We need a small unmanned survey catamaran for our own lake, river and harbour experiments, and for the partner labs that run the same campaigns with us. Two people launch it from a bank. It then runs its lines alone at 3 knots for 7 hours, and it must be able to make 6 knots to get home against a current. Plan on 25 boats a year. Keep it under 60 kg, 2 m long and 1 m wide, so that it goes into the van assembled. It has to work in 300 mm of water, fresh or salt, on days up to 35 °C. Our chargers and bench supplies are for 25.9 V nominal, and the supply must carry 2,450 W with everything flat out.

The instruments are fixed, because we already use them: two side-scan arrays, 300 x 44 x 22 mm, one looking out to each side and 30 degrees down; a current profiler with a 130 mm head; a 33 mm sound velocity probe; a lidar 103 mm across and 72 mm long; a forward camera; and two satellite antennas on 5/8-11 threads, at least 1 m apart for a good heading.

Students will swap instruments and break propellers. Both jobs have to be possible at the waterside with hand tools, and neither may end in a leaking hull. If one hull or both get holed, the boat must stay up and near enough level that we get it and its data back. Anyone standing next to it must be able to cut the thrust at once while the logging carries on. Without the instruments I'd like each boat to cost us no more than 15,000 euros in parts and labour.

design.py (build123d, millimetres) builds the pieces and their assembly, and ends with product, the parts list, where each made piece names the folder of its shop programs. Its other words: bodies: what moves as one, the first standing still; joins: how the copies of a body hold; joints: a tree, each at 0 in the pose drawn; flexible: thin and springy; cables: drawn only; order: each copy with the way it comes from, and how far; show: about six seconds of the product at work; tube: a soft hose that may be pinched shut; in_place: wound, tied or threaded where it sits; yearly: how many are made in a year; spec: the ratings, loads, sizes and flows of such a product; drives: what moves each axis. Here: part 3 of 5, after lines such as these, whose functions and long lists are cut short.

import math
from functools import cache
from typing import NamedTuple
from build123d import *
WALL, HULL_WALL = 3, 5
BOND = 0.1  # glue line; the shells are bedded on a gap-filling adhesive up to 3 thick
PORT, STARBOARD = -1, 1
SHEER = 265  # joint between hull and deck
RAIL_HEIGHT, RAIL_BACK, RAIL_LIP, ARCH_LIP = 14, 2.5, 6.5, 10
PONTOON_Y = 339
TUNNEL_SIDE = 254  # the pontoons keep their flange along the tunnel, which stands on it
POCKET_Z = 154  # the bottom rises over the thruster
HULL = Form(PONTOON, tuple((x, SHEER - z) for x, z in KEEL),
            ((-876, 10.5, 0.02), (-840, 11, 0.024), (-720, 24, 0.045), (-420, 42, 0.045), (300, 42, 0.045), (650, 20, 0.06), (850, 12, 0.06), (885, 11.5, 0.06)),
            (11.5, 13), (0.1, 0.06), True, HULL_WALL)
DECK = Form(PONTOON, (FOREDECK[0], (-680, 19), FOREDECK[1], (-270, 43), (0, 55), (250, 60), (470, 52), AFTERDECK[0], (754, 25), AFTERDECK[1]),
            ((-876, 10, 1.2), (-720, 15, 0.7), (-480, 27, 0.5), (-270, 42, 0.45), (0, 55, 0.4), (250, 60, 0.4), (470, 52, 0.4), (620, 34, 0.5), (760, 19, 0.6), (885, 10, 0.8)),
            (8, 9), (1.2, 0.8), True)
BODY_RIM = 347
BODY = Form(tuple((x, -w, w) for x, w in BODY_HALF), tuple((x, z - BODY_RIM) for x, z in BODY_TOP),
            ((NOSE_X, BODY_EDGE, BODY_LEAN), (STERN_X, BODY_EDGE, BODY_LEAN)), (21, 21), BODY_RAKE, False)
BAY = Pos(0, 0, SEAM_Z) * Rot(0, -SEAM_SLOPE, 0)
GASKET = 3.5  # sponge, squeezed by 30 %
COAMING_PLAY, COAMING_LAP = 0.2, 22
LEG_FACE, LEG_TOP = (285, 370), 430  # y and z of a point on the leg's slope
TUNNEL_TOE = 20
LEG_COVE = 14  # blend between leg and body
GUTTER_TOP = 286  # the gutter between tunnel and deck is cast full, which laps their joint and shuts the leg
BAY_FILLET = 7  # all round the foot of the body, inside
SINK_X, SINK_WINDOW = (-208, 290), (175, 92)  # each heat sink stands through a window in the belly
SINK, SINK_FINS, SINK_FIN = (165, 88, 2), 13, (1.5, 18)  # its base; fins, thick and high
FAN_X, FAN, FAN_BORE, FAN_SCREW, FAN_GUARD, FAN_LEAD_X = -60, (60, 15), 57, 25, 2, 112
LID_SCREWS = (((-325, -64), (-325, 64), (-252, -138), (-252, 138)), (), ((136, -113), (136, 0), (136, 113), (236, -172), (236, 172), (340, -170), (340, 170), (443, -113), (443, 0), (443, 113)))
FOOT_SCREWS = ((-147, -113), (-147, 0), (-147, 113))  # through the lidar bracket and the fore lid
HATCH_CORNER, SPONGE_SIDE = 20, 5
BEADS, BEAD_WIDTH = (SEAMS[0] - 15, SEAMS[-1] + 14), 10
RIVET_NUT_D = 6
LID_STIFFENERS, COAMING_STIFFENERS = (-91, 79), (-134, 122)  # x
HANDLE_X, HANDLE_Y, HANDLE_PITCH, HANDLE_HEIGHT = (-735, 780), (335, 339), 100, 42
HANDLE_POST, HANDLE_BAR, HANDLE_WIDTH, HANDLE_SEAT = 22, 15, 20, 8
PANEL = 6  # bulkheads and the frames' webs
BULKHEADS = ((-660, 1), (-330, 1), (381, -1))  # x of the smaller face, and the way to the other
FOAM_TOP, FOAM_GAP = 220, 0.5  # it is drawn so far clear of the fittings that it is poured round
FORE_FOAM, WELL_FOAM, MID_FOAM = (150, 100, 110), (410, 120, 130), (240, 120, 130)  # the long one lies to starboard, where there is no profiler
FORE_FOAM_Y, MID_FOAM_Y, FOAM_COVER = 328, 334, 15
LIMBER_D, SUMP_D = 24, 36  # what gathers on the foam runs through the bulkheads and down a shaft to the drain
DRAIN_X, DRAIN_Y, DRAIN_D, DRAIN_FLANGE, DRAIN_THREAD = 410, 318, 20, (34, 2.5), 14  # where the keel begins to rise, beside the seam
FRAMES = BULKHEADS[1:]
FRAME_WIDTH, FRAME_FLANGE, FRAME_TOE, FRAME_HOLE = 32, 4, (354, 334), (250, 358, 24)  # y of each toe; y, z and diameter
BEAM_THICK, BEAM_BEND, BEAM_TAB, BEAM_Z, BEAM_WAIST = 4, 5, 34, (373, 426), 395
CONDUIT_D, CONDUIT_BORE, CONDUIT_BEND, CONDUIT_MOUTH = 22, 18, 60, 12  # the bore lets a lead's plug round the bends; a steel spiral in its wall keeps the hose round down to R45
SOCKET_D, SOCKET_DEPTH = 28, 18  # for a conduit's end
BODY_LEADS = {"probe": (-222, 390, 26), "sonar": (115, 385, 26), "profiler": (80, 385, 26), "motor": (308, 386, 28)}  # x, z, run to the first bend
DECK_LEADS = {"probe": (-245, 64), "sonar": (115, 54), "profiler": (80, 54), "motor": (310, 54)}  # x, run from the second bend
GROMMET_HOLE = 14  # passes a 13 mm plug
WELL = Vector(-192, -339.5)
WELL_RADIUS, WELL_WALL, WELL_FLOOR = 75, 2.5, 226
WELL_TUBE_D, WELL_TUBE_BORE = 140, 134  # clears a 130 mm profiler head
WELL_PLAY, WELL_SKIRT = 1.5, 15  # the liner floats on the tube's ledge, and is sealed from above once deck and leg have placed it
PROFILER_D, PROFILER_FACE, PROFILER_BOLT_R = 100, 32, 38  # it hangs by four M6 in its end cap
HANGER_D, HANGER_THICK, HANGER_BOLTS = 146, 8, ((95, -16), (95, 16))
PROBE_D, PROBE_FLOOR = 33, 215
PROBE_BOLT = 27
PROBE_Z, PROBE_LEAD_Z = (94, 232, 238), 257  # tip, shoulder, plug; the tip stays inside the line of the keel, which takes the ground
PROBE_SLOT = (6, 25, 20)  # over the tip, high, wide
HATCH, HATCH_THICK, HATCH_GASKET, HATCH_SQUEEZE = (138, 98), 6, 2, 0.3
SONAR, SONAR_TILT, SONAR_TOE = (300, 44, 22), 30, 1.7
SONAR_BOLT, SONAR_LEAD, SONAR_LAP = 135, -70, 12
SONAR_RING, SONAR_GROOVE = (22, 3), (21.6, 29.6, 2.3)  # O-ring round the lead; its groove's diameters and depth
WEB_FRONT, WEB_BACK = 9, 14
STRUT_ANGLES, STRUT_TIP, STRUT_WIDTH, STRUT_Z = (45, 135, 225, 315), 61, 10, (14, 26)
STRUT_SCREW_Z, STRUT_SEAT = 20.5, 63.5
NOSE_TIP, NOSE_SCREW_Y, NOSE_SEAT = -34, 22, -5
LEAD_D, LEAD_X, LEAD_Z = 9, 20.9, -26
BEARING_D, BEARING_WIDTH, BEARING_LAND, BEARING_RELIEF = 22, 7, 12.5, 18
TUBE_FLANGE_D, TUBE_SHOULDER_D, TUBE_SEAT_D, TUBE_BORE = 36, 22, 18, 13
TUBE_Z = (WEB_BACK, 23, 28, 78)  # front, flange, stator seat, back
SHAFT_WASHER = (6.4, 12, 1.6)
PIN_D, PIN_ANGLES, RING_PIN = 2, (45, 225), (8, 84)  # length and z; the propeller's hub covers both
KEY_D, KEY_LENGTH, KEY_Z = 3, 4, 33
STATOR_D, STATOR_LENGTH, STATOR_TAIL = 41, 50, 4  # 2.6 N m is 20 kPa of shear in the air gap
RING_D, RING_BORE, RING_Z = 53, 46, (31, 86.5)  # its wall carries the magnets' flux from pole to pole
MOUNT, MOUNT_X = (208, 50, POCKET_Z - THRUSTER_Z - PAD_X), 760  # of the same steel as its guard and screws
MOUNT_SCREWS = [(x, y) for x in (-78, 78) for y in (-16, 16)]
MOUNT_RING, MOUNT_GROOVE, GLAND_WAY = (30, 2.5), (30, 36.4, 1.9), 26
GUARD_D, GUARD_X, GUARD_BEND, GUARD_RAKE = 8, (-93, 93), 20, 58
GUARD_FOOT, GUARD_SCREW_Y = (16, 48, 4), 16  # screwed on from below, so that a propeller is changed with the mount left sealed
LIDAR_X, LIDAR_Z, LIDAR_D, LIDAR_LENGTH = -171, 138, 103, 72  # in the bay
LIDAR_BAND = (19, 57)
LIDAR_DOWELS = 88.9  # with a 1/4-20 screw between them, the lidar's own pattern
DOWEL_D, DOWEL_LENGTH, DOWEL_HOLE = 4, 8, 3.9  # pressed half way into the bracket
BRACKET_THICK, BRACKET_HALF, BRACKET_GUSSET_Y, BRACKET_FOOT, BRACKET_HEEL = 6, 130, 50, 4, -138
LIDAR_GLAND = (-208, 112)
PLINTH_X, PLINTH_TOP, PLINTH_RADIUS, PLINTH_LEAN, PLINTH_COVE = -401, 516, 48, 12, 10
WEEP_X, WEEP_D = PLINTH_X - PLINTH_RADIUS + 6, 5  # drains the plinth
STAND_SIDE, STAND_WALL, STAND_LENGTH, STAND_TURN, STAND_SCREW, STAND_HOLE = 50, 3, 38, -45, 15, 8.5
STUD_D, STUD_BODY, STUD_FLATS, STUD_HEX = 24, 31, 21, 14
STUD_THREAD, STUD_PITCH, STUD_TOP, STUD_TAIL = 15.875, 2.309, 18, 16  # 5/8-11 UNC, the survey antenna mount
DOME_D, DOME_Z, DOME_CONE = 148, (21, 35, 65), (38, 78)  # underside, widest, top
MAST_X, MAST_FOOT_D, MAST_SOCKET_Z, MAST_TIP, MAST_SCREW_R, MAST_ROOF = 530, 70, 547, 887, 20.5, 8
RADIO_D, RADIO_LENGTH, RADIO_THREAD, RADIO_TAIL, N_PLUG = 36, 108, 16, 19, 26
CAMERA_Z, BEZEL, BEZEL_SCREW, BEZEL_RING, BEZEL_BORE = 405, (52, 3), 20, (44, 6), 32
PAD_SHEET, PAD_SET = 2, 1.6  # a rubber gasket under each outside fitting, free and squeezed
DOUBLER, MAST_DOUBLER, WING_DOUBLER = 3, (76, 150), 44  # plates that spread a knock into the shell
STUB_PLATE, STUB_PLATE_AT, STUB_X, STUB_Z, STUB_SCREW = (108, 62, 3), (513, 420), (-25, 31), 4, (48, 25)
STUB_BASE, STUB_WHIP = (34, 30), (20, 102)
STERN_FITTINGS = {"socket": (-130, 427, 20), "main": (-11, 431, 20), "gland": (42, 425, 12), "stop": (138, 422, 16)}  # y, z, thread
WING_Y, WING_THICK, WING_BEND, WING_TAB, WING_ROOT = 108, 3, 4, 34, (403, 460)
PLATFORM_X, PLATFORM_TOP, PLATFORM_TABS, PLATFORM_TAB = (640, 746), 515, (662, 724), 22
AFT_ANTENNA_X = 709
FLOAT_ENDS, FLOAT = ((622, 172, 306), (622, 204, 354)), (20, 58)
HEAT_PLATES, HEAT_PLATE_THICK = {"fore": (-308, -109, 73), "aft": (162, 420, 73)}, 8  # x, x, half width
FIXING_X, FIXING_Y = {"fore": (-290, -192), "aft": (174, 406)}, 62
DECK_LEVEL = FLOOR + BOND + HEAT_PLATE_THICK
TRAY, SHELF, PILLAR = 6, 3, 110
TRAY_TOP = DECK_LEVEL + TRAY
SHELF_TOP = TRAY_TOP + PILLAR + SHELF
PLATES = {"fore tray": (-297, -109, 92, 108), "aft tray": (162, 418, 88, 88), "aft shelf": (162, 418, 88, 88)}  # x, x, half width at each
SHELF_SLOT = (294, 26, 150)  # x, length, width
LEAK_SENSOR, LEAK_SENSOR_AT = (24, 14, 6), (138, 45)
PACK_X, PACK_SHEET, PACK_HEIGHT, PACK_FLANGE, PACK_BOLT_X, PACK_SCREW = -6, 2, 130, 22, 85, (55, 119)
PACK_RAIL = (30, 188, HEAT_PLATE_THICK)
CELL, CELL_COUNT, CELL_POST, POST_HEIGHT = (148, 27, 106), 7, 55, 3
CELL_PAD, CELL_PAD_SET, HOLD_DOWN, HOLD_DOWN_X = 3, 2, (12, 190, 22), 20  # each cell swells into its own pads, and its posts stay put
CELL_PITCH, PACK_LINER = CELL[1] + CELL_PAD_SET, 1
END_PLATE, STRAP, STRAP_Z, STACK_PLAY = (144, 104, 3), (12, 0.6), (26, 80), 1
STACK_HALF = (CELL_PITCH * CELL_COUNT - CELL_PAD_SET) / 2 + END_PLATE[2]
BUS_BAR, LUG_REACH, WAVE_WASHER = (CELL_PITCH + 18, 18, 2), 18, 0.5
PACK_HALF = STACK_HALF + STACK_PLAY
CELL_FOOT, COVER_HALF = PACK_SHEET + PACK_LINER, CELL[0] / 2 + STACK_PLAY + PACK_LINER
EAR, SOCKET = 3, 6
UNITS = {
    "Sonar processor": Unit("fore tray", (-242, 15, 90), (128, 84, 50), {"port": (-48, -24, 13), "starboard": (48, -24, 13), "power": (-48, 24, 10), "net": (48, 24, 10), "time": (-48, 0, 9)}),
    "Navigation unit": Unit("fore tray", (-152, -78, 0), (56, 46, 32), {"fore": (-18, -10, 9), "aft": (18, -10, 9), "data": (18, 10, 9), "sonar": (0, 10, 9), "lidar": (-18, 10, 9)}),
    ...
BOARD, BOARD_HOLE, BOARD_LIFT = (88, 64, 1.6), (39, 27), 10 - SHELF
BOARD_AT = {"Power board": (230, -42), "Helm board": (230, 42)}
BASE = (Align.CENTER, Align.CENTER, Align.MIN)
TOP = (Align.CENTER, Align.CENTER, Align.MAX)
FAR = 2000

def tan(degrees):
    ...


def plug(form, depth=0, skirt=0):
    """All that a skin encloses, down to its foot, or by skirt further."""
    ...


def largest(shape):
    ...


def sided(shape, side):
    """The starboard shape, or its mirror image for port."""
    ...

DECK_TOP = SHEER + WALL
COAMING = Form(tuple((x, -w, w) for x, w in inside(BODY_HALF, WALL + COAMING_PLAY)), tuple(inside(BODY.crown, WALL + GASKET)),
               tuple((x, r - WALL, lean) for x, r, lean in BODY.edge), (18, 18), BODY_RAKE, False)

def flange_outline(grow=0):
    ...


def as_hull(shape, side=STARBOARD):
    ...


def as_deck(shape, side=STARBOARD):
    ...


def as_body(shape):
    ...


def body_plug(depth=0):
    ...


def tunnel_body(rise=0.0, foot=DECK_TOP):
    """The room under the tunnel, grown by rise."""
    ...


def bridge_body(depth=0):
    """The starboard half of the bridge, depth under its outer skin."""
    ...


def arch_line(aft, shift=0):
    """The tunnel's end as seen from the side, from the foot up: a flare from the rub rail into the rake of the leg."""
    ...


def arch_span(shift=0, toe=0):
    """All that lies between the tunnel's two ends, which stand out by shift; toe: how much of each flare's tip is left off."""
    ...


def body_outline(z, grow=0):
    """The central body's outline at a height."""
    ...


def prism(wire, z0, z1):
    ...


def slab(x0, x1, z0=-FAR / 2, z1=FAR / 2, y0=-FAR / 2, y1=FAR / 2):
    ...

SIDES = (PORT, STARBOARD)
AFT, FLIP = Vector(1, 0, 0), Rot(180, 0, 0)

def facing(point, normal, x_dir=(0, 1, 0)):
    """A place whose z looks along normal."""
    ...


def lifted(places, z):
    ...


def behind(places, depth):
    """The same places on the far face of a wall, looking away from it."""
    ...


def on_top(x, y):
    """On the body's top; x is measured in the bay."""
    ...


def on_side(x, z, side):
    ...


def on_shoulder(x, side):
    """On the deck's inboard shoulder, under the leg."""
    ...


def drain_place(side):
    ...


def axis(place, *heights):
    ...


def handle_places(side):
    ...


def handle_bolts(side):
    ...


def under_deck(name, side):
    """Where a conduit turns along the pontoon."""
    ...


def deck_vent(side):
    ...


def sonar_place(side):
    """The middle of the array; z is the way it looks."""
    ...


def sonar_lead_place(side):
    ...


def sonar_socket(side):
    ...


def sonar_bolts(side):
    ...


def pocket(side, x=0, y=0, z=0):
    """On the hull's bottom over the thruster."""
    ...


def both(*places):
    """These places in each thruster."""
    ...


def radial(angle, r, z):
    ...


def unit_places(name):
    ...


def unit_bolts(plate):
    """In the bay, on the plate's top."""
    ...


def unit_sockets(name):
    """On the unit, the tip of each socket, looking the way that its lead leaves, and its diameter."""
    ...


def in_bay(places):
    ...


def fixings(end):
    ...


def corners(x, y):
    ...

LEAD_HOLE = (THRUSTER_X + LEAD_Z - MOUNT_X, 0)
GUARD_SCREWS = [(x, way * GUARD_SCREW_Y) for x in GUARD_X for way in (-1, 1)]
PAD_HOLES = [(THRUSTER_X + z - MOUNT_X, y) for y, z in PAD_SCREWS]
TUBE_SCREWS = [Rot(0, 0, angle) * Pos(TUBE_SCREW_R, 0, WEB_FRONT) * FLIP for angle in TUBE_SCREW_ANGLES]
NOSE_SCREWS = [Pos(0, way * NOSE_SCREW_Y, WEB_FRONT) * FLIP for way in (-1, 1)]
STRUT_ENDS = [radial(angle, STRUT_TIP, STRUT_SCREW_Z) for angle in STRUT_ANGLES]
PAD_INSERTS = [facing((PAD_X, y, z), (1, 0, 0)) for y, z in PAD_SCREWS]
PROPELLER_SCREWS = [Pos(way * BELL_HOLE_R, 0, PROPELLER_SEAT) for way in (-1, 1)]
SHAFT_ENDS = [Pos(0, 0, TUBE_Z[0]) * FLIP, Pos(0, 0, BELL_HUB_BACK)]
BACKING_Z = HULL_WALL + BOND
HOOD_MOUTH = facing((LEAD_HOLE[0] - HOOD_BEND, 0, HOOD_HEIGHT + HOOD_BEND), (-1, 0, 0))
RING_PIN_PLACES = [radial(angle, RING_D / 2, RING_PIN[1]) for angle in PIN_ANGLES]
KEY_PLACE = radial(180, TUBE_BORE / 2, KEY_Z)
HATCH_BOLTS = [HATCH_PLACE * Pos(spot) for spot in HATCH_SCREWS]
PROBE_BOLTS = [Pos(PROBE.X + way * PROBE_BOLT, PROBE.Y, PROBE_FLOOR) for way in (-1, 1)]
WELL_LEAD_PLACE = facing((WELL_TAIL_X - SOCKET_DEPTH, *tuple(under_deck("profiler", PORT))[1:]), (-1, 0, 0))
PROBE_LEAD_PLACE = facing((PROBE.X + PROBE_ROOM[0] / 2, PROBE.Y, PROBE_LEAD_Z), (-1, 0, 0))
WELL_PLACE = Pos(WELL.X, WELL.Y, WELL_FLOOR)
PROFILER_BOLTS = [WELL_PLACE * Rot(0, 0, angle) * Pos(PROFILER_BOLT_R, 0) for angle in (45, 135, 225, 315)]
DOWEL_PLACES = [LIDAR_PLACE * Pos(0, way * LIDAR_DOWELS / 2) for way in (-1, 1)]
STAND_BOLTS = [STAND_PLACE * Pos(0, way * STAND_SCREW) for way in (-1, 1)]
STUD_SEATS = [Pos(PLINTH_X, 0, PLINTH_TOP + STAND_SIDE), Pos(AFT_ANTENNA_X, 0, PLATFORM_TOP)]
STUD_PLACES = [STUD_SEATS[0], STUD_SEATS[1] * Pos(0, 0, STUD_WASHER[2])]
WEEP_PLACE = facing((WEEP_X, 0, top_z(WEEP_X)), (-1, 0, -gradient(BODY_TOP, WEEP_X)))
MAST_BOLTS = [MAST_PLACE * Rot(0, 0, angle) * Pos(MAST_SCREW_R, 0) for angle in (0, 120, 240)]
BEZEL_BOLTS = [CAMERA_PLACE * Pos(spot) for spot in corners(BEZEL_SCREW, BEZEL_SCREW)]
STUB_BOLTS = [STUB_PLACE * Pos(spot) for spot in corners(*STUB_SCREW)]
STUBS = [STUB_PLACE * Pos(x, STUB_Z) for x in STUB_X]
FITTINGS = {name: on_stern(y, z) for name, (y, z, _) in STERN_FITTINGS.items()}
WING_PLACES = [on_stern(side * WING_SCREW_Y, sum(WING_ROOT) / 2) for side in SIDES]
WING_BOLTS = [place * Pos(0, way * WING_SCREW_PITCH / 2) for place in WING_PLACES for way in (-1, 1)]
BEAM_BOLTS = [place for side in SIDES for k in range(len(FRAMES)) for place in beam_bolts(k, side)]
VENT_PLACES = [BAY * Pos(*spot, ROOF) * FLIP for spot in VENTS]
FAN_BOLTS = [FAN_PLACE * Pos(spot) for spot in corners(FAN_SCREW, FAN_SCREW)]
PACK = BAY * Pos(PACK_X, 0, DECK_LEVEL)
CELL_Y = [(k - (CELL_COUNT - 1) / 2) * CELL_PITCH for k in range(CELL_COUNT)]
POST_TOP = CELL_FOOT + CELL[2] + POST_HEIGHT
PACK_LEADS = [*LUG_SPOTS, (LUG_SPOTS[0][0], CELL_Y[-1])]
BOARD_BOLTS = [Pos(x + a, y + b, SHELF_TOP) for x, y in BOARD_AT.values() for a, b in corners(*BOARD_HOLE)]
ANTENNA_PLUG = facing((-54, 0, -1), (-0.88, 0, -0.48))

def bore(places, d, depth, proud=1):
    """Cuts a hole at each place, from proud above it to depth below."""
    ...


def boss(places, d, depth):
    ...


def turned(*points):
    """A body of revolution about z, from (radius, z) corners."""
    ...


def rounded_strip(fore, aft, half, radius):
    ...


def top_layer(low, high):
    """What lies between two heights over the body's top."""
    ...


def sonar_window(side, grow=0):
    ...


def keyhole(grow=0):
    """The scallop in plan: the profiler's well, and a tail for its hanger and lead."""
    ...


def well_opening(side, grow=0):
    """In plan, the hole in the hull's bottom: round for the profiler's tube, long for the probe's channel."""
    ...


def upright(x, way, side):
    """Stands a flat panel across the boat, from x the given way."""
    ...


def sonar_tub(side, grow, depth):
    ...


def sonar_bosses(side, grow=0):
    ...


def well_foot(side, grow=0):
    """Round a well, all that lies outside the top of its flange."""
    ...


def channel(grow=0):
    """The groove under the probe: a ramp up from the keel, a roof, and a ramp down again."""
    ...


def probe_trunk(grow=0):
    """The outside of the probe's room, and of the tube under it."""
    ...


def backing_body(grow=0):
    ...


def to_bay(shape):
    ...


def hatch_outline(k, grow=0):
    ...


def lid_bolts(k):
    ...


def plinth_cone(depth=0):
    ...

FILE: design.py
def make_platform():
    fore, aft = PLATFORM_X
    with BuildPart() as platform:
        with BuildSketch():
            with Locations(((fore + aft) / 2, 0)):
                RectangleRounded(aft - fore, 2 * (WING_Y - WING_THICK), 3)
            with Locations(*[(x, 0) for x in PLATFORM_TABS]):
                Rectangle(PLATFORM_TAB, 2 * WING_Y)
            with Locations((AFT_ANTENNA_X, 0)):
                Circle(8.5 / 2, mode=Mode.SUBTRACT)
        extrude(amount=WING_THICK)
    return platform.part


# ---------------------------------------------------------------- inside the bay
def heat_plate(end):
    with BuildPart() as plate:
        extrude(rounded_strip(*HEAT_PLATES[end], 10), amount=HEAT_PLATE_THICK)
        with Locations(*fixings(end)):
            Hole(4 / 2)
    return plate.part


def make_heat_plate():
    return heat_plate("fore")


def make_aft_heat_plate():
    return heat_plate("aft")


def make_pack_rail():
    with BuildPart() as rail:
        Box(*PACK_RAIL, align=TOP)
        with GridLocations(0, 2 * FIXING_Y, 1, 2):
            Hole(4 / 2)
    return rail.part


def sink_outline():
    """The heat sink's section, y and z: fins down from the base."""
    (_, width, base), (thick, high) = SINK, SINK_FIN
    starts = [k * (width - thick) / (SINK_FINS - 1) - width / 2 for k in range(SINK_FINS)]
    teeth = [point for y in starts for point in ((y, -base), (y, -base - high), (y + thick, -base - high), (y + thick, -base))]
    return [(-width / 2, 0), *teeth[1:-1], (width / 2, 0)]


def make_heat_sink():
    with BuildPart() as sink:
        with BuildSketch(Plane.YZ):
            Polygon(*sink_outline(), align=None)
        extrude(amount=SINK[0] / 2, both=True)
    return sink.part


def plate_holes(name):
    """Spots and diameter of each set of holes in a tray or shelf."""
    spots = lambda places: [(place.position.X, place.position.Y) for place in places]
    return [(fixings(name.split()[0]), 4.5), (spots(unit_bolts(name)), 4 if "tray" in name else 5.4)] + [(spots(BOARD_BOLTS), 4.2)] * (name == "aft shelf")


def rack_plate(name):
    fore, aft, fore_half, aft_half = PLATES[name]
    with BuildPart() as plate:
        with BuildSketch() as plan:
            Polygon((fore, -fore_half), (aft, -aft_half), (aft, aft_half), (fore, fore_half), align=None)
            fillet(plan.vertices(), 14)
            if name == "aft shelf":
                with Locations((SHELF_SLOT[0], 0)):
                    RectangleRounded(*SHELF_SLOT[1:], 10, mode=Mode.SUBTRACT)
            for spots, d in plate_holes(name):
                with Locations(*spots):
                    Circle(d / 2, mode=Mode.SUBTRACT)
        extrude(amount=TRAY if "tray" in name else SHELF)
    return plate.part


def make_fore_tray():
    return rack_plate("fore tray")


def make_aft_tray():
    return rack_plate("aft tray")


def make_aft_shelf():
    return rack_plate("aft shelf")

def folded(points):
    """The section of the pack's sheet along a middle line, bent at one thickness."""
    with BuildSketch() as section:
        with BuildLine():
            FilletPolyline(*points, radius=1.5 * PACK_SHEET)
        trace(line_width=PACK_SHEET)
    return section.sketch


def make_pack_case():
    t = PACK_SHEET
    wall, top = PACK_HALF + t / 2, PACK_HEIGHT - t / 2
    half = [(wall, t / 2), (wall, top), (PACK_HALF + t + PACK_FLANGE, top)]
    with BuildPart() as case:
        extrude(Plane.YZ * folded([(-y, z) for y, z in half[::-1]] + half), amount=CELL[0] / 2, both=True)
        with BuildSketch():
            RectangleRounded(2 * PACK_BOLT_X + 16, 2 * FIXING_Y + 24, 8)
        extrude(amount=t)
        bore([Pos(spot) for spot in corners(PACK_BOLT_X, FIXING_Y)], 4.5, 1, 5)
        bore([Pos(*spot, PACK_HEIGHT) for spot in corners(*PACK_SCREW)], 5.4, 5)
    return case.part


def make_pack_cover():
    t = PACK_SHEET
    wall, top = COVER_HALF + t / 2, PACK_HEIGHT + t / 2
    with BuildPart() as cover:
        extrude(Plane.XZ * folded([(-wall, 2 * t), (-wall, top), (wall, top), (wall, 2 * t)]), amount=PACK_HALF + t, both=True)
        with BuildSketch(Plane.XY.offset(PACK_HEIGHT)):
            RectangleRounded(CELL[0] - 12, 2 * (PACK_HALF + t + PACK_FLANGE), 8)
        extrude(amount=t)
        bore([Pos(*spot, PACK_HEIGHT + t) for spot in corners(*PACK_SCREW)], 4.5, 5)
        bore([Pos(*spot, PACK_HEIGHT + t) for spot in PACK_LEADS], GROMMET_HOLE, 5)
        bore([PACK.inverse() * place for place in in_bay(unit_bolts("pack"))], 5.4, 5)
    return cover.part


def make_cell_pad():
    with BuildPart() as pad:
        with BuildSketch():
            RectangleRounded(CELL[0] - 8, CELL[2] - 10, 5)
        extrude(amount=CELL_PAD)
    return pad.part


def make_end_plate():
    with BuildPart() as plate:
        with BuildSketch():
            RectangleRounded(*END_PLATE[:2], 3)
        extrude(amount=END_PLATE[2])
    return plate.part


def liner_sheet(length, width):
    with BuildPart() as liner:
        with BuildSketch():
            RectangleRounded(length, width, 3)
        extrude(amount=PACK_LINER)
    return liner.part


def make_floor_liner():
    return liner_sheet(CELL[0], 2 * (PACK_HALF - PACK_SHEET))


def make_side_liner():
    return liner_sheet(2 * PACK_HALF, PACK_HEIGHT - 4 * PACK_SHEET)


def make_cell_hold_down():
    with BuildPart() as block:
        Box(*HOLD_DOWN)
    return block.part


def make_bus_bar():
    with BuildPart() as bar:
        with BuildSketch():
            RectangleRounded(*BUS_BAR[:2], 4)
            with GridLocations(CELL_PITCH, 0, 2, 1):
                Circle(5.5 / 2, mode=Mode.SUBTRACT)
        extrude(amount=BUS_BAR[2])
    return bar.part


def circuit_board():
    with BuildPart() as board:
        with BuildSketch():
            RectangleRounded(*BOARD[:2], 3)
            with Locations(*corners(*BOARD_HOLE)):
                Circle(3.2 / 2, mode=Mode.SUBTRACT)
        extrude(amount=BOARD[2])
    return board.part


def make_power_board():
    return circuit_board()


def make_helm_board():
    return circuit_board()


# ---------------------------------------------------------------- standard parts
CAP_HEADS = {3: (5.5, 2.5), 4: (7, 3), 5: (8.5, 4), 6: (10, 5), 6.35: (9.5, 4.8)}  # head, key
BUTTON_HEADS = {3: (5.7, 2), 4: (7.6, 2.5), 5: (9.5, 3)}
SUNK_HEADS = {4: (8.96, 2.5), 5: (11.2, 3)}
NUTS = {3: (5.5, 2.4, 4), 5: (8, 4.7, 6.2), 6: (10, 5.2, 7), 8: (13, 6.8, 9.2)}  # flats, height, height with the nylon ring
GLANDS = {12: (15, 16.8, 22, 7), 16: (19, 21.3, 25, 9)}  # flats, dome, height, bore


def hexagon(flats, z0, z1):
    with BuildSketch() as plan:
        RegularPolygon(flats / 2, 6, major_radius=False)
    return prism(plan.sketch.wire(), z0, z1)


def shank(d, length):
    return [(0, -length), (0.4 * d, -length), (d / 2, 0.1 * d - length)]


def screw(key, top, *profile):
    with BuildPart() as part:
        add(turned(*profile, (0, top)))
        add(hexagon(key, top - 0.5 * key, top + 1), mode=Mode.SUBTRACT)
    return part.part


def cap_screw(d, length):
    head, key = CAP_HEADS[d]
    return screw(key, d, *shank(d, length), (d / 2, 0), (head / 2, 0), (head / 2, 0.9 * d), (0.45 * head, d))


def button_screw(d, length):
    head, key = BUTTON_HEADS[d]
    return screw(key, 0.55 * d, *shank(d, length), (d / 2, 0), (head / 2, 0), (head / 2, 0.08 * d), (0.45 * head, 0.22 * d), (0.35 * head, 0.4 * d), (0.2 * head + 0.2, 0.55 * d))


def sunk_screw(d, length):
    head, key = SUNK_HEADS[d]
    return screw(key, 0, *shank(d, length), (d / 2, (d - head) / 2), (head / 2, 0))


def nut(d, flats=None, height=None, ring=0):
    flats, height = flats or NUTS[d][0], height or NUTS[d][1]
    with BuildPart() as part:
        add(hexagon(flats, 0, height))
        add(turned((0, 0), (flats / 2, 0), (0.6 * flats, 0.08 * flats), (0.6 * flats, height - 0.08 * flats), (flats / 2, height), (0, height)), mode=Mode.INTERSECT)
        if ring:
            add(turned((0, height), (0.47 * flats, height), (0.4 * flats, ring), (0, ring)))
        Hole(d / 2)
    return part.part


def lock_nut(d):
    return nut(d, ring=NUTS[d][2])


def panel_nut(d):
    return nut(d, 1.5 * d, d / 2)


def sleeve(inside, outside, z0, z1):
    return turned((inside / 2, z0), (outside / 2, z0), (outside / 2, z1), (inside / 2, z1))


def washer(inside, outside, thick):
    return sleeve(inside, outside, 0, thick)


def bearing_ring(seat, land):
    """One ring of the ball bearing, from its seat's diameter to its land's; the seat's edges are broken."""
    r, edge = seat / 2, math.copysign(0.3, land - seat)
    return turned((r + edge, 0), (r, 0.3), (r, BEARING_WIDTH - 0.3), (r + edge, BEARING_WIDTH), (land / 2, BEARING_WIDTH), (land / 2, 0))


def o_ring(inside, cord):
    """As round as it is before it is squeezed."""
    return Solid.make_torus((inside + cord) / 2, cord / 2)


def spring_pin(length):
    return sleeve(PIN_D - 0.8, PIN_D, -length, 0)


def dowel(d, length):
    return turned((0, 0), (0.4 * d, 0), (d / 2, 0.1 * d), (d / 2, length - 0.1 * d), (0.4 * d, length), (0, length))


def insert(d, length):
    return sleeve(d, d + 1, -length, 0)


def clinch_nut():
    return turned((2, -0.9), (2.7, -0.9), (2.7, 0), (3.95, 0), (3.95, 2), (2, 2))


def rivet_nut():
    r = RIVET_NUT_D / 2
    return turned((2, GASKET), (4.5, GASKET), (4.5, 0), (r, 0), (r, -10.5), (r - 0.5, -11), (0, -11), (0, -10), (2, -10))


def gland(d):
    flats, dome, height, way = GLANDS[d]
    with BuildPart() as part:
        add(turned((0, -8), (d / 2, -8), (d / 2, 0), (0.47 * d, 0), (0.47 * d, 5.5), (dome / 2, 5.5), (dome / 2, height - 6), (0.47 * dome, height - 4.5), (0.36 * dome, height), (0, height)))
        add(hexagon(flats, 0, 3.5))
        Hole(way / 2)
    return part.part


def grommet(sheet, hole=GROMMET_HOLE, way=9):
    r, inner = hole / 2, way / 2
    return turned((inner, 0), (r - 1, 2), (r + 1.5, 2), (r + 2.5, 0), (r, 0), (r, -sheet - 0.4), (1.12 * r, -sheet - 0.6), (r - 1, -sheet - 3), (inner, -sheet - 3))


def fluted(d, z0, z1, count):
    """Cuts finger flutes round a knob."""
    with Locations((0, 0, z0)):
        with PolarLocations(d / 2 + d / count / 2, count):
            Cylinder(d / count, z1 - z0, align=BASE, mode=Mode.SUBTRACT)


def make_thumb_screw():
    with BuildPart() as thumb:
        add(turned(*shank(4, 12), (2, 0), (4, 0), (4, 4), (5.5, 4), (5.5, 13), (4.5, 14), (0, 14)))
        fluted(11, 4, 14, 12)
    return thumb.part


def make_pillar():
    with BuildPart() as pillar:
        add(hexagon(8, 0, PILLAR))
        add(turned(*shank(4, 12), (2, 0), (0, 0)))
        bore([Pos(0, 0, PILLAR)], 4, 12)
    return pillar.part


# ---------------------------------------------------------------- bought fittings
def rub_rail(side):
    """One length of edge trim: round the flange, and up both ends of the tunnel."""
    with BuildPart() as rail:
        add(prism(flange_outline(RAIL_BACK), SHEER - RAIL_HEIGHT / 2, SHEER + RAIL_HEIGHT / 2))
        fillet(rail.edges().group_by(Axis.Z)[0] + rail.edges().group_by(Axis.Z)[-1], RAIL_BACK)
        add(prism(flange_outline(-RAIL_LIP), SHEER - 20, SHEER + 20), mode=Mode.SUBTRACT)
        add(slab(arch_line(-1)[0].X + 8, arch_line(1)[0].X - 8, y1=TUNNEL_SIDE), mode=Mode.SUBTRACT)
        band = tunnel_body(WALL + 4, SHEER - 15) - tunnel_body(-4, SHEER - 20)
        add((band & arch_span(RAIL_BACK - 0.2) & slab(-FAR, FAR, y0=0)) - arch_span(-ARCH_LIP, -1) - prism(body_outline(365, 1), 300, 420))
        add(prism(flange_outline(), SHEER - HULL_WALL, DECK_TOP), mode=Mode.SUBTRACT)
        add((tunnel_body(WALL + 0.3, DECK_TOP - 1) - tunnel_body(-0.3, DECK_TOP - 5)) & arch_span(0.2, TUNNEL_TOE - 0.3), mode=Mode.SUBTRACT)
        add(sided(largest(rail.part), side), mode=Mode.REPLACE)
    return rail.part


def make_port_rub_rail():
    return rub_rail(PORT)


def make_starboard_rub_rail():
    return rub_rail(STARBOARD)


def make_handle():
    with BuildPart() as handle:
        with BuildSketch(Plane.XZ):
            RectangleRounded(HANDLE_PITCH + HANDLE_POST, 2 * HANDLE_HEIGHT, 18)
            RectangleRounded(HANDLE_PITCH - HANDLE_POST, 2 * (HANDLE_HEIGHT - HANDLE_BAR), 8, mode=Mode.SUBTRACT)
        extrude(amount=HANDLE_WIDTH / 2, both=True)
        fillet(handle.edges().filter_by(Plane.XZ), 6)
        split(bisect_by=Plane.XY)
        seats = [Pos(way * HANDLE_PITCH / 2, 0, HANDLE_SEAT) for way in (-1, 1)]
        bore(seats, 6.5, HANDLE_SEAT)
        bore(seats, 10.5, 0, HANDLE_HEIGHT)
    return handle.part


def hatch_seal(k):
    """Sponge on the coaming, as thick as it is before the lid squeezes it."""
    with BuildPart() as seal:
        add(prism(hatch_outline(k, 2 + SPONGE_SIDE), 0, 100))
        add(prism(hatch_outline(k, 2), 0, 100), mode=Mode.SUBTRACT)
        add(to_bay(top_layer(-WALL - GASKET, SPONGE_SIDE - WALL - GASKET)), mode=Mode.INTERSECT)
    return seal.part


def bead(x):
    """Sealant between the body and the coaming's end, from one glued side over the top to the other."""
    with BuildPart() as seal:
        add(slab(x - BEAD_WIDTH / 2, x + BEAD_WIDTH / 2, 2 - COAMING_LAP, 100))
        add(to_bay(as_body(plug(BODY, WALL))), mode=Mode.INTERSECT)
        add(to_bay(as_body(plug(COAMING))), mode=Mode.SUBTRACT)
    return seal.part


def bay_fillet():
    """Sealant in the corner between the body and the tunnel."""
    with BuildPart() as seal:
        add(body_plug(WALL) - body_plug(WALL + BAY_FILLET))
        add(tunnel_body(WALL + BAY_FILLET), mode=Mode.INTERSECT)
        add(tunnel_body(WALL), mode=Mode.SUBTRACT)
    return seal.part


def gutter_fillet(side):
    with BuildPart() as fill:
        add(slab(-FAR, FAR, DECK_TOP, GUTTER_TOP, 200, PONTOON_Y - 40) & bridge_body())
        add([tunnel_body(WALL), as_deck(plug(DECK))], mode=Mode.SUBTRACT)
        if side == PORT:
            add(sided(prism(keyhole(WELL_WALL + WELL_PLAY), SHEER, LEG_TOP), PORT), mode=Mode.SUBTRACT)
        add(sided(largest(fill.part), side), mode=Mode.REPLACE)
    return fill.part


def leg_cove(side):
    """Adhesive along the joint of leg and body, faired to a blend; it ends above the rub rail."""
    with BuildPart() as cove:
        add(body_plug(0.3))
        add(bridge_body(0.3) & slab(-FAR, FAR, y0=60))
        fillet([edge for edge in cove.edges(Select.NEW) if edge.center().Z > BODY_RIM], LEG_COVE)
        add([body_plug(), bridge_body(), tunnel_body(WALL + 4.5)], mode=Mode.SUBTRACT)
        add(sided(largest(cove.part), side), mode=Mode.REPLACE)
    return cove.part


def plinth_cove():
    """The same round the plinth."""
    with BuildPart() as cove:
        add(body_plug(0.3))
        add(plinth_cone(0.3))
        fillet(cove.edges(Select.NEW), PLINTH_COVE)
        add([body_plug(), plinth_cone()], mode=Mode.SUBTRACT)
        bore([WEEP_PLACE], WEEP_D + 1, 3, 35)
    return cove.part


def well_seam():
    """Sealant round the liner, in the deck and the leg."""
    with BuildPart() as seam:
        add(prism(keyhole(WELL_WALL + WELL_PLAY), DECK_TOP + 2, LEG_TOP) - prism(keyhole(WELL_WALL), SHEER, LEG_TOP))
        gap = seam.part - as_deck(plug(DECK, WALL), PORT)
        add((gap & as_deck(plug(DECK), PORT)) + (gap & sided(bridge_body() - bridge_body(WALL), PORT)), mode=Mode.REPLACE)
    return seam.part


def rounded(points, radii):
    """Points and directions along straight runs, with each corner rounded to its radius, or as far as its runs allow."""
    runs = [b - a for a, b in zip(points, points[1:])]
    wants = [0] + [radius * tan(a.get_angle(b) / 2) for a, b, radius in zip(runs, runs[1:], radii[1:])] + [0]
    shares = [min(1, run.length / (a + b + 1e-9)) for run, a, b in zip(runs, wants, wants[1:])]
    reaches = [0] + [want * min(a, b) for want, a, b in zip(wants[1:], shares, shares[1:])] + [0]
    stops = []
    for k, way in enumerate(run.normalized() for run in runs):
        for point in (points[k] + way * reaches[k], points[k + 1] - way * reaches[k + 1]):
            if not stops or (point - stops[-1][0]).length > 0.5:
                stops.append((point, way))
    return stops


def conduit_way(name, side):
    """From the bay through the body's side and the deck, to the floor of its socket."""
    (x, z, out), (deck_x, above), turn = BODY_LEADS[name], DECK_LEADS[name], under_deck(name, side)
    ends = {"probe": [turn - AFT * 100, *axis(PROBE_LEAD_PLACE, -90, -WELL_WALL)], "profiler": axis(WELL_LEAD_PLACE, -WELL_WALL), "sonar": axis(sonar_socket(side), -56, 0),
            "motor": [turn + AFT * 100, *axis(pocket(side, z=BACKING_Z) * HOOD_MOUTH, 50, 0)]}
    return [*axis(on_side(x, z, side), -CONDUIT_MOUTH, out), *axis(on_shoulder(deck_x, side), above), turn, *ends[name]]


def conduit(name, side, outside=CONDUIT_D - 2 * BOND, inside=CONDUIT_BORE):
    points = conduit_way(name, side)
    stops = rounded(points, [CONDUIT_BEND] * len(points))
    with BuildPart() as hose:
        with BuildLine() as path:
            for (a, u), (b, v) in zip(stops, stops[1:]):
                Line(a, b) if u.get_angle(v) < 0.01 else TangentArc(a, b, tangent=u)
        with BuildSketch(Plane(stops[0][0], z_dir=stops[0][1])):
            Circle(outside / 2)
            if inside:
                Circle(inside / 2, mode=Mode.SUBTRACT)
        sweep(path=path.line)
    return hose.part


def foam_block(size):
    with BuildPart() as block:
        Box(*size, align=TOP)
    return block.part


def make_fore_foam():
    return foam_block(FORE_FOAM)


def make_well_foam():
    return foam_block(WELL_FOAM)


def make_mid_foam():
    return foam_block(MID_FOAM)


def foam_blocks(side):
    """The size and the place of each block on one side."""
    def against(size, x, way, y):
        return size, Pos(x + way * (size[0] / 2 + BOND), side * y, FOAM_TOP - FOAM_COVER)

    (well, _), (stern, _) = FRAMES
    blocks = {"Fore foam": against(FORE_FOAM, well, -1, FORE_FOAM_Y), "Mid foam": against(MID_FOAM, stern - PANEL, -1, MID_FOAM_Y)}
    return blocks if side == PORT else {**blocks, "Well foam": against(WELL_FOAM, well + PANEL, 1, MID_FOAM_Y)}


def pontoon_foam(side):
    """Poured into the open hull round all that stands there, and cut level; the sump's core is then drawn out."""
    gap = FOAM_GAP
    with BuildPart() as sonar:
        add(sonar_tub(side, WALL + gap, WALL + gap))
        sonar_bosses(side, gap)
        boss([sonar_socket(side)], SOCKET_D + 2 * gap, SOCKET_DEPTH + gap)
    with BuildPart() as well:
        if side == PORT:
            add(prism(well_opening(PORT), 0, SHEER))
            boss([WELL_PLACE], 2 * (WELL_RADIUS + WELL_PLAY), WELL_SKIRT + WALL + gap)
            boss([WELL_PLACE * Pos(spot) for spot in HANGER_BOLTS], 13 + 2 * WELL_PLAY, WELL_SKIRT)
        else:
            add([probe_trunk(gap), channel(WELL_WALL + gap)])
    with BuildPart() as foam:
        add(as_hull(plug(HULL, HULL_WALL + BOND), side))
        split(bisect_by=Plane.XY.offset(FOAM_TOP), keep=Keep.BOTTOM)
        for x, way in BULKHEADS:
            limber = Solid.make_cylinder(LIMBER_D / 2 - BOND, FAR, Plane((-FAR / 2, side * PONTOON_Y, FOAM_TOP), z_dir=AFT))
            add(slab(*sorted((x - way * BOND, x + way * (PANEL + BOND)))) - limber, mode=Mode.SUBTRACT)
        for room in (well_foot(side, gap), well.part, sonar_window(side, SONAR_LAP + gap) - as_hull(plug(HULL, HULL_WALL + WALL + gap), side), sonar.part,
                     pocket(side, z=BACKING_Z) * backing_body(gap), *[conduit(name, side, CONDUIT_D + 2 * gap, 0) for name in ("sonar", "motor")]):
            add(room, mode=Mode.SUBTRACT)
        for size, place in foam_blocks(side).values():
            with Locations(place * Pos(0, 0, BOND)):
                Box(*[length + 2 * BOND for length in size], align=TOP, mode=Mode.SUBTRACT)
        bore([Pos(DRAIN_X, side * DRAIN_Y, SHEER)], SUMP_D, SHEER)
        add(largest(foam.part), mode=Mode.REPLACE)
    return foam.part


def make_drain_socket():
    (flange, thick), r = DRAIN_FLANGE, DRAIN_D / 2 - BOND
    return turned((DRAIN_THREAD / 2, -HULL_WALL), (r, -HULL_WALL), (r, 0), (flange / 2, 0), (flange / 2 - 1.5, thick), (DRAIN_THREAD / 2, thick))


def make_drain_plug():
    return screw(6, 3, *shank(DRAIN_THREAD, 9), (DRAIN_THREAD / 2, 0), (10, 0), (10, 1.5), (8, 3))


def make_stator():
    # Ordered with a keyway in its bore, and its ring with two pin holes
    with BuildPart() as stator:
        Cylinder(STATOR_D / 2, STATOR_LENGTH, align=BASE)
        chamfer(stator.edges().filter_by(GeomType.CIRCLE), 1)
        with PolarLocations(STATOR_D / 2, 9, 20):
            Box(3, 1.6, STATOR_LENGTH, align=BASE, mode=Mode.SUBTRACT)
        Hole(TUBE_SEAT_D / 2)
        Box(TUBE_BORE / 2 + KEY_LENGTH + 0.3, KEY_D + 0.1, STATOR_LENGTH, align=(Align.MAX, Align.CENTER, Align.MIN), mode=Mode.SUBTRACT)
        boss([Pos(LEAD_X - 1, 0, 0.5)], LEAD_D, STATOR_TAIL + 0.5)
    return stator.part


def make_magnet_ring():
    with BuildPart() as ring:
        with BuildSketch():
            Circle(RING_BORE / 2 + 0.5)
            Circle(STATOR_D / 2 + 0.6, mode=Mode.SUBTRACT)
            with PolarLocations(RING_BORE / 2, 12):
                Rectangle(6, 1.6, mode=Mode.SUBTRACT)
        extrude(amount=STATOR_LENGTH - 2 * (RING_Z[0] - TUBE_Z[2]))
        add(sleeve(RING_BORE, RING_D, 0, RING_Z[1] - RING_Z[0]))
        bore([Pos(0, 0, -RING_Z[0]) * place for place in RING_PIN_PLACES], PIN_D, RING_PIN[0])
    return ring.part


def make_sonar_array():
    with BuildPart() as array:
        Box(*SONAR)
        fillet(array.edges().filter_by(Axis.Z), 6)
        chamfer(array.edges().group_by(Axis.Z)[-1], 4)
        boss([Pos(SONAR_LEAD, 0, -SONAR[2] / 2)], 12, 12)
        bolts = [Pos(way * SONAR_BOLT, 0, 1) for way in (-1, 1)]
        bore(bolts, 5.5, SONAR[2])
        bore(bolts, 10, 0, SONAR[2])
    return array.part


def make_profiler():
    head, r = WELL_TUBE_BORE / 2 - 2, PROFILER_D / 2
    with BuildPart() as profiler:
        add(turned((0, PROFILER_FACE), (20, PROFILER_FACE), (head, PROFILER_FACE + 16), (head, PROFILER_FACE + 62), (r, PROFILER_FACE + 76), (r, WELL_FLOOR - 3), (r - 3, WELL_FLOOR), (8, WELL_FLOOR), (8, WELL_FLOOR + 14), (0, WELL_FLOOR + 14)))
        bore([Pos(-WELL) * place for place in PROFILER_BOLTS], 6, 14)
        bore([Rot(0, 0, angle) * facing((42.5, 0, PROFILER_FACE + 8), (16, 0, -45)) for angle in (45, 135, 225, 315)], 40, 1.5, 5)
    return profiler.part


def make_probe():
    tip, shoulder, top = (z - PROBE_FLOOR for z in PROBE_Z)
    with BuildPart() as probe:
        add(turned((0, tip), (PROBE_D / 2, tip), (PROBE_D / 2, shoulder - 2), (PROBE_D / 2 - 2, shoulder), (5, shoulder), (5, top), (0, top)))
        with BuildSketch():
            RectangleRounded(2 * PROBE_BOLT + 12, PROBE_D + 9, 8)
        extrude(amount=6)
        with Locations((0, 0, tip + PROBE_SLOT[0])):
            Box(PROBE_D + 2, PROBE_SLOT[2], PROBE_SLOT[1], align=BASE, mode=Mode.SUBTRACT)
        bore([Pos(way * PROBE_BOLT, 0) for way in (-1, 1)], 4.5, 1, 7)
    return probe.part


def make_lidar_case():
    r, (low, high) = LIDAR_D / 2, LIDAR_BAND
    with BuildPart() as case:
        add(turned((0, 0), (r - 1, 0), (r, 1), (r, low), (6, low), (6, high), (r, high), (r, LIDAR_LENGTH - 2.5), (r - 2.5, LIDAR_LENGTH), (0, LIDAR_LENGTH)))
        bore([FLIP], 6.35, 9)
        bore([Pos(0, way * LIDAR_DOWELS / 2) * FLIP for way in (-1, 1)], DOWEL_D + 0.05, 5.5)
    return case.part


def make_lidar_window():
    return sleeve(LIDAR_D - 7, LIDAR_D - 2, *LIDAR_BAND)


def make_lidar_rotor():
    low, high = LIDAR_BAND
    with BuildPart() as rotor:
        add(sleeve(12.1, LIDAR_D - 12, low + 0.1, high - 0.1))
        bore([Rot(0, 0, turn) * Pos(0, way * 15) * radial(0, LIDAR_D / 2 - 6, (low + high) / 2) for way in (-1, 1) for turn in (0, 180)], 26, 14)
    return rotor.part


def make_antenna_dome():
    (under, widest, top), r = DOME_Z, DOME_D / 2
    with BuildPart() as dome:
        with BuildSketch(Plane.XZ):
            with Locations((0, widest)):
                Ellipse(r, top - widest)
                Rectangle(FAR, FAR, align=(Align.MIN, Align.MIN), mode=Mode.INTERSECT)
            with BuildLine():
                Polyline((r, widest), (0, widest), (0, under), (r - widest + under, under))
                RadiusArc((r, widest), (r - widest + under, under), widest - under)
            make_face()
        revolve(axis=Axis.Z)
    return dome.part


def make_antenna_base():
    with BuildPart() as base:
        add(turned((0, 0), (DOME_CONE[0] / 2, 0), (DOME_CONE[1] / 2, DOME_Z[0] - 4), (DOME_CONE[1] / 2, DOME_Z[0]), (0, DOME_Z[0])))
        for angle in range(30, 360, 60):
            with BuildSketch(Plane.XZ.rotated((0, 0, angle))):
                Polygon((0, 0), (DOME_CONE[0] / 2 + 5, 0), (DOME_CONE[1] / 2 + 6, DOME_Z[0]), (0, DOME_Z[0]), align=None)
            extrude(amount=1.5, both=True)
        boss([ANTENNA_PLUG], 9, 30)
        boss(lifted([ANTENNA_PLUG], -8), 13, 10)
        split(bisect_by=Plane.XY.offset(DOME_Z[0]), keep=Keep.BOTTOM)
        bore([FLIP], STUD_THREAD, STUD_TOP + 1.5)
    return base.part


def make_radio():
    r, thread = RADIO_D / 2, RADIO_THREAD / 2
    return turned((0, -RADIO_TAIL), (thread, -RADIO_TAIL), (thread, 0), (r, 0), (r, 12), (r - 1, 13), (r - 1, 15), (r, 16), (r, RADIO_LENGTH - 4), (r - 4, RADIO_LENGTH), (0, RADIO_LENGTH))


def make_radio_plug():
    with BuildPart() as n_plug:
        add(turned((0, 0), (8, 0), (8, 5), (10, 5), (10, N_PLUG - 6), (8.5, N_PLUG - 6), (8.5, N_PLUG), (STUD_THREAD / 2, N_PLUG), (STUD_THREAD / 2, N_PLUG + 9), (0, N_PLUG + 9)))
        fluted(20, 5, N_PLUG - 6, 16)
    return n_plug.part


def make_mast_antenna():
    top = MAST_TIP - MAST_SOCKET_Z - RADIO_LENGTH - N_PLUG
    r = STUD_THREAD / 2
    return turned((0, 10), (r, 10), (r, 0), (12, 0), (13, 1), (13, 44), (10, 56), (10, 62), (8.5, 63), (8.5, top - 21), (10.5, top - 20), (10.5, top - 2), (8.5, top), (0, top))


def make_camera():
    with BuildPart() as camera:
        add(turned((0, -52), (5, -52), (5, -44), (16, -44), (16, -WALL), (12, -WALL), (12, 0.5), (9, 0.5), (6, -3), (0, -2)))
        with BuildSketch(Plane.XY.offset(-WALL)):
            RectangleRounded(2 * BEZEL_SCREW + 8, 2 * BEZEL_SCREW + 8, 4)
        extrude(amount=-6)
        bore([Pos(spot) for spot in corners(BEZEL_SCREW, BEZEL_SCREW)], 3, 12)
    return camera.part


def make_stub_antenna():
    (base, shoulder), (whip, length) = STUB_BASE, STUB_WHIP
    with BuildPart() as stub:
        add(turned((0, -24), (4, -24), (4, -17), (8, -17), (8, 0), (base / 2, 0), (base / 2, shoulder - 12), (13, shoulder - 9), (13, shoulder), (whip / 2 + 1, shoulder + 3), (whip / 2, length), (0, length)))
        fillet(stub.edges().group_by(Axis.Z)[-1], 5)
        fluted(base, 4, shoulder, 14)
    return stub.part


def stern_fitting(name, *profile):
    """The threaded body behind the panel, and what shows in front."""
    r = STERN_FITTINGS[name][2] / 2
    return turned((0, -36), (r - 1.5, -36), (r - 1.5, -16), (r, -16), (r, 0), *profile, (0, profile[-1][1]))


def make_charge_socket():
    with BuildPart() as socket:
        add(stern_fitting("socket", (12, 0), (12, 12), (15, 12), (15, 30), (13, 33), (5, 33), (5, 38)))
        with BuildSketch():
            RectangleRounded(32, 32, 4)
        extrude(amount=4)
        fluted(30, 12, 34, 12)
    return socket.part


def make_main_switch():
    with BuildPart() as switch:
        add(stern_fitting("main", (20, 0), (20, 5), (15, 5), (15, 7), (23, 7), (23, 31), (19, 35)))
        fluted(46, 12, 36, 16)
    return switch.part


def make_stop_switch():
    return stern_fitting("stop", (12, 0), (12, 4), (9, 8), (5, 8), (5, 11), (9, 11), (9, 17), (7, 19))


def make_lanyard_clip():
    with BuildPart() as clip:
        with BuildSketch():
            Circle(13)
            with Locations((0, -15)):
                Circle(6)
                Circle(2.5, mode=Mode.SUBTRACT)
            Circle(5, mode=Mode.SUBTRACT)
            Rectangle(9.4, 20, align=(Align.CENTER, Align.MIN), mode=Mode.SUBTRACT)
        extrude(amount=2.9)
    return clip.part


def make_float():
    with BuildPart() as bob:
        with BuildSketch(Plane.XZ):
            Ellipse(FLOAT[0] / 2, FLOAT[1] / 2 + 2)
            Rectangle(FAR, FLOAT[1], align=(Align.MIN, Align.CENTER), mode=Mode.INTERSECT)
        revolve(axis=Axis.Z)
        Hole(2.2)
    return bob.part


def make_vent():
    with BuildPart() as vent:
        add(turned((0, -10), (6, -10), (6, 0), (7.5, 0), (7.5, 5), (6, 6.5), (0, 6.5)))
        add(hexagon(17, 0, 3))
        bore([Pos(0, 0, -10) * FLIP], 7, 14)
    return vent.part


def make_cell():
    posts = [Pos(way * CELL_POST, 0, CELL[2] + POST_HEIGHT) for way in (-1, 1)]
    with BuildPart() as cell:
        Box(*CELL, align=BASE)
        fillet(cell.edges().filter_by(Axis.Z) + cell.edges().group_by(Axis.Z)[0], 2.5)
        boss(posts, 16, POST_HEIGHT)
        bore(posts, 5, 8)
    return cell.part


def make_strap():
    (width, thick), corner = STRAP, (CELL[0] - END_PLATE[0]) / 2
    with BuildPart() as strap:
        with BuildSketch():
            RectangleRounded(CELL[0] + 2 * thick, 2 * (STACK_HALF + thick), corner + thick)
            RectangleRounded(CELL[0], 2 * STACK_HALF, corner, mode=Mode.SUBTRACT)
        extrude(amount=width / 2, both=True)
    return strap.part


def make_fan():
    (side, thick), hub = FAN, 26
    with BuildPart() as fan_unit:
        with BuildSketch():
            RectangleRounded(side, side, 4)
            Circle(FAN_BORE / 2, mode=Mode.SUBTRACT)
        extrude(amount=thick + FAN_GUARD)
        with BuildSketch(Plane.XY.offset(thick)):
            for r in (23, 18):
                Circle(r + 0.75)
                Circle(r - 0.75, mode=Mode.SUBTRACT)
            with PolarLocations(0, 2, 45, 180):
                Rectangle(FAN_BORE + 1, 3)
        extrude(amount=FAN_GUARD)
        with Locations((0, 0, 2)):
            Cylinder(hub / 2, thick + FAN_GUARD - 2, align=BASE)
        with Locations(*[radial(360 * k / 7, hub / 2 - 3, thick / 2) * Rot(0, 0, 40) for k in range(7)]):
            Box(13, 1, (FAN_BORE - hub) / 2 + 1, align=BASE)
        bore([Pos(spot) for spot in corners(FAN_SCREW, FAN_SCREW)], 4.5, 1, thick + FAN_GUARD)
    return fan_unit.part


def make_leak_sensor():
    with BuildPart() as sensor:
        Box(*LEAK_SENSOR, align=BASE)
        fillet(sensor.edges().filter_by(Axis.Z), 2)
        Box(6, LEAK_SENSOR[1], 2, align=BASE, mode=Mode.SUBTRACT)  # water bridges its two contacts here
    return sensor.part


def make_lug():
    with BuildPart() as lug:
        with BuildSketch():
            with Locations((LUG_REACH / 2, 0)):
                SlotCenterToCenter(LUG_REACH, 12)
            Circle(5.5 / 2, mode=Mode.SUBTRACT)
        extrude(amount=BUS_BAR[2])
        add(Pos(LUG_REACH, 0) * sleeve(8.2, 11, BUS_BAR[2], 14))
    return lug.part

def boxed_unit(name):
    length, width, height = UNITS[name].size
    with BuildPart() as unit:
        Box(length, width, height, align=BASE)
        fillet(unit.edges().filter_by(Axis.Z), 3)
        chamfer(unit.edges().group_by(Axis.Z)[-1], 0.8)
        with BuildSketch():
            RectangleRounded(length + 21, min(width - 8, 22), 4)
            with GridLocations(length + 11, 0, 2, 1):
                Circle(4.5 / 2, mode=Mode.SUBTRACT)
        extrude(amount=EAR)
        for place, d in unit_sockets(name).values():
            boss([place], d, SOCKET + 1)
    return unit.part


# ---------------------------------------------------------------- where each copy stands; port comes before starboard
def each_side(places):
    return [place for side in SIDES for place in places(side)]


def at_pocket(spots, z):
    return [pocket(side, *spot, z) for side in SIDES for spot in spots]


def bay_level(spots, z):
    return [BAY * Pos(*spot, z) for spot in spots]


HATCH_FOOT = HATCH_GASKET - HATCH_SQUEEZE
PLUG_FOOT = Pos(MAST_X, 0, MAST_SOCKET_Z + RADIO_LENGTH)
LIDAR_GLAND_PLACE = on_top(*LIDAR_GLAND)
CLIP_PLACE = FITTINGS["stop"] * Pos(0, 0, 8.05)
FLOAT_WAY = Vector(FLOAT_ENDS[1]) - Vector(FLOAT_ENDS[0])
PACK_POSTS = [Pos(way * CELL_POST, y, POST_TOP + BUS_BAR[2]) for y in CELL_Y for way in (-1, 1)]
SHELF_BOLTS = unit_bolts("aft shelf")

AT = {
    "Bow bulkhead": [upright(*BULKHEADS[0], side) for side in SIDES],
    "Well bulkhead": [upright(*BULKHEADS[1], side) for side in SIDES],
    "Stern bulkhead": [upright(*BULKHEADS[2], side) for side in SIDES],
    **{name: [foam_blocks(side)[name][1] for side in SIDES if name in foam_blocks(side)] for name in foam_blocks(STARBOARD)},
    "Drain socket": lifted([drain_place(side) for side in SIDES], BOND),
    "Drain plug": lifted([drain_place(side) for side in SIDES], BOND + DRAIN_FLANGE[1]),
    "Handle": each_side(handle_places),
    "Handle plate": lifted(each_side(handle_places), -WALL - BOND),
    "Handle screw": lifted(each_side(handle_bolts), HANDLE_SEAT),
    "Sonar array": [sonar_place(side) for side in SIDES],
    "Sonar O-ring": lifted([sonar_lead_place(side) for side in SIDES], -SONAR_GROOVE[2] / 2),
    "Well grommet": [WELL_LEAD_PLACE, PROBE_LEAD_PLACE],
    "Sonar insert": each_side(sonar_bolts),
    "Sonar screw": lifted(each_side(sonar_bolts), SONAR[2] / 2 + 1),
    "Hanger insert": [WELL_PLACE * Pos(spot) for spot in HANGER_BOLTS],
    "Hanger bolt": [WELL_PLACE * Pos(*spot, HANGER_THICK) for spot in HANGER_BOLTS],
    "Profiler screw": lifted(PROFILER_BOLTS, HANGER_THICK),
    "Probe insert": PROBE_BOLTS + lifted(HATCH_BOLTS, -WALL),
    "Probe screw": lifted(PROBE_BOLTS, 6),
    "Hatch screw": lifted(HATCH_BOLTS, HATCH_FOOT + HATCH_THICK),

    "Thruster": both(Pos()),
    "Bush": both(Pos(0, 0, TUBE_Z[-1]) * FLIP),
    "Bearing": both(Pos(0, 0, TUBE_Z[0])),
    "Stator": both(Pos(0, 0, TUBE_Z[2])),
    "Magnet ring": both(Pos(0, 0, RING_Z[0])),
    "Stator key": both(KEY_PLACE),
    "Ring pin": both(*RING_PIN_PLACES),
    "Shaft washer": both(*SHAFT_ENDS),
    "Shaft nut": both(*lifted(SHAFT_ENDS, SHAFT_WASHER[2])),
    "Tube screw": both(*TUBE_SCREWS),
    "Base insert": both(*NOSE_SCREWS, *STRUT_ENDS),
    "Nose screw": both(*lifted(NOSE_SCREWS, WEB_FRONT - NOSE_SEAT)),
    "Strut screw": both(*lifted(STRUT_ENDS, STRUT_SEAT - STRUT_TIP)),
    "Propeller screw": both(*PROPELLER_SCREWS),
    "Pad insert": both(*PAD_INSERTS),
    "Pad screw": at_pocket(PAD_HOLES, 0),
    "Thruster mount": at_pocket([(0, 0)], 0),
    "Mount screw": behind(at_pocket(MOUNT_SCREWS, 0), MOUNT[2]),
    "Backing plate": at_pocket([(0, 0)], BACKING_Z),
    "Backing insert": behind(at_pocket(MOUNT_SCREWS, BACKING_Z), 0),
    "Motor gland": at_pocket([LEAD_HOLE], 0),
    "Mount O-ring": at_pocket([LEAD_HOLE], -MOUNT_GROOVE[2] / 2),
    "Guard": at_pocket([(0, 0)], -POCKET_Z),
    "Guard foot": behind(at_pocket([(x, 0) for x in GUARD_X], 0), MOUNT[2]),
    "Guard screw": behind(at_pocket(GUARD_SCREWS, 0), MOUNT[2] + GUARD_FOOT[2]),

    "Beam screw": behind(BEAM_BOLTS, WALL + BOND + BEAM_THICK),
    "Beam washer": lifted(BEAM_BOLTS, BOND + FRAME_FLANGE),
    "Beam nut": lifted(BEAM_BOLTS, BOND + FRAME_FLANGE + 1),
    "Vent": VENT_PLACES + [deck_vent(side) for side in SIDES],
    "Stiffener": lifted([on_top(x, 0) for x in LID_STIFFENERS], -WALL - BOND) + lifted([on_top(x, 0) for x in COAMING_STIFFENERS], -2 * WALL - GASKET - BOND),
    "Rivet nut": lifted(lid_bolts(0) + lid_bolts(1) + lid_bolts(2), -WALL - GASKET),
    "Lid screw": [on_top(*spot) for row in LID_SCREWS for spot in row],
    "Foot screw": [on_top(*spot) * Pos(0, 0, BRACKET_FOOT) for spot in FOOT_SCREWS],
    "Thumb screw": lid_bolts(1),
    "Lidar dowel": lifted(DOWEL_PLACES, -DOWEL_LENGTH / 2),
    "Stand insert": STAND_BOLTS,
    "Stand screw": lifted(STAND_BOLTS, STAND_WALL),
    "Antenna stud": STUD_PLACES,
    "Stud nut": behind(STUD_SEATS, STAND_WALL),
    "Antenna": lifted(STUD_PLACES, STUD_BODY),
    "Mast insert": behind(MAST_BOLTS, -PAD_SET),
    "Mast screw": behind(MAST_BOLTS, WALL + DOUBLER),
    "Bezel screw": lifted(BEZEL_BOLTS, PAD_SET + BEZEL[1]),
    "Stub antenna": lifted(STUBS, PAD_SET + STUB_PLATE[2]),
    "Stub nut": behind(STUBS, WALL),
    "Stub plate screw": lifted(STUB_BOLTS, PAD_SET + STUB_PLATE[2]),
    "Stub plate nut": behind(STUB_BOLTS, WALL),
    "Wing gasket": WING_PLACES,
    "Wing doubler": behind(WING_PLACES, WALL),
    "Wing screw": lifted(WING_BOLTS, PAD_SET + WING_THICK),
    "Wing lock nut": behind(WING_BOLTS, WALL + DOUBLER),
    "Socket nut": behind([FITTINGS["socket"], FITTINGS["main"]], WALL),
    "Switch nut": behind([FITTINGS["stop"], LIDAR_GLAND_PLACE], WALL) + behind([Pos(MAST_X, 0, MAST_SOCKET_Z)], MAST_ROOF),
    "Gland nut": behind([FITTINGS["gland"], *VENT_PLACES, deck_vent(PORT), deck_vent(STARBOARD)], WALL),

    "Heat sink": bay_level([(x, 0) for x in SINK_X], DECK_LEVEL - HEAT_PLATE_THICK),
    "Pack rail": bay_level([(PACK_X + way * PACK_BOLT_X, 0) for way in (-1, 1)], DECK_LEVEL),
    "Fan insert": in_bay(FAN_BOLTS),
    "Fan screw": in_bay(lifted(FAN_BOLTS, FAN[1] + FAN_GUARD)),
    "Tray screw": bay_level(fixings("fore"), TRAY_TOP),
    "Pillar": bay_level(fixings("aft"), TRAY_TOP),
    "Shelf screw": bay_level(fixings("aft"), SHELF_TOP),
    "Unit screw": in_bay(lifted(unit_bolts("fore tray") + unit_bolts("aft tray") + SHELF_BOLTS + unit_bolts("pack"), EAR)),
    "Shelf clinch nut": in_bay(behind(SHELF_BOLTS, SHELF)),
    "Standoff": in_bay(lifted(BOARD_BOLTS, -SHELF)),
    "Board screw": in_bay(lifted(BOARD_BOLTS, BOARD_LIFT + BOARD[2])),
    **{name: in_bay(unit_places(name)) for name in UNITS},
    **{name: bay_level([spot], SHELF_TOP + BOARD_LIFT) for name, spot in BOARD_AT.items()},
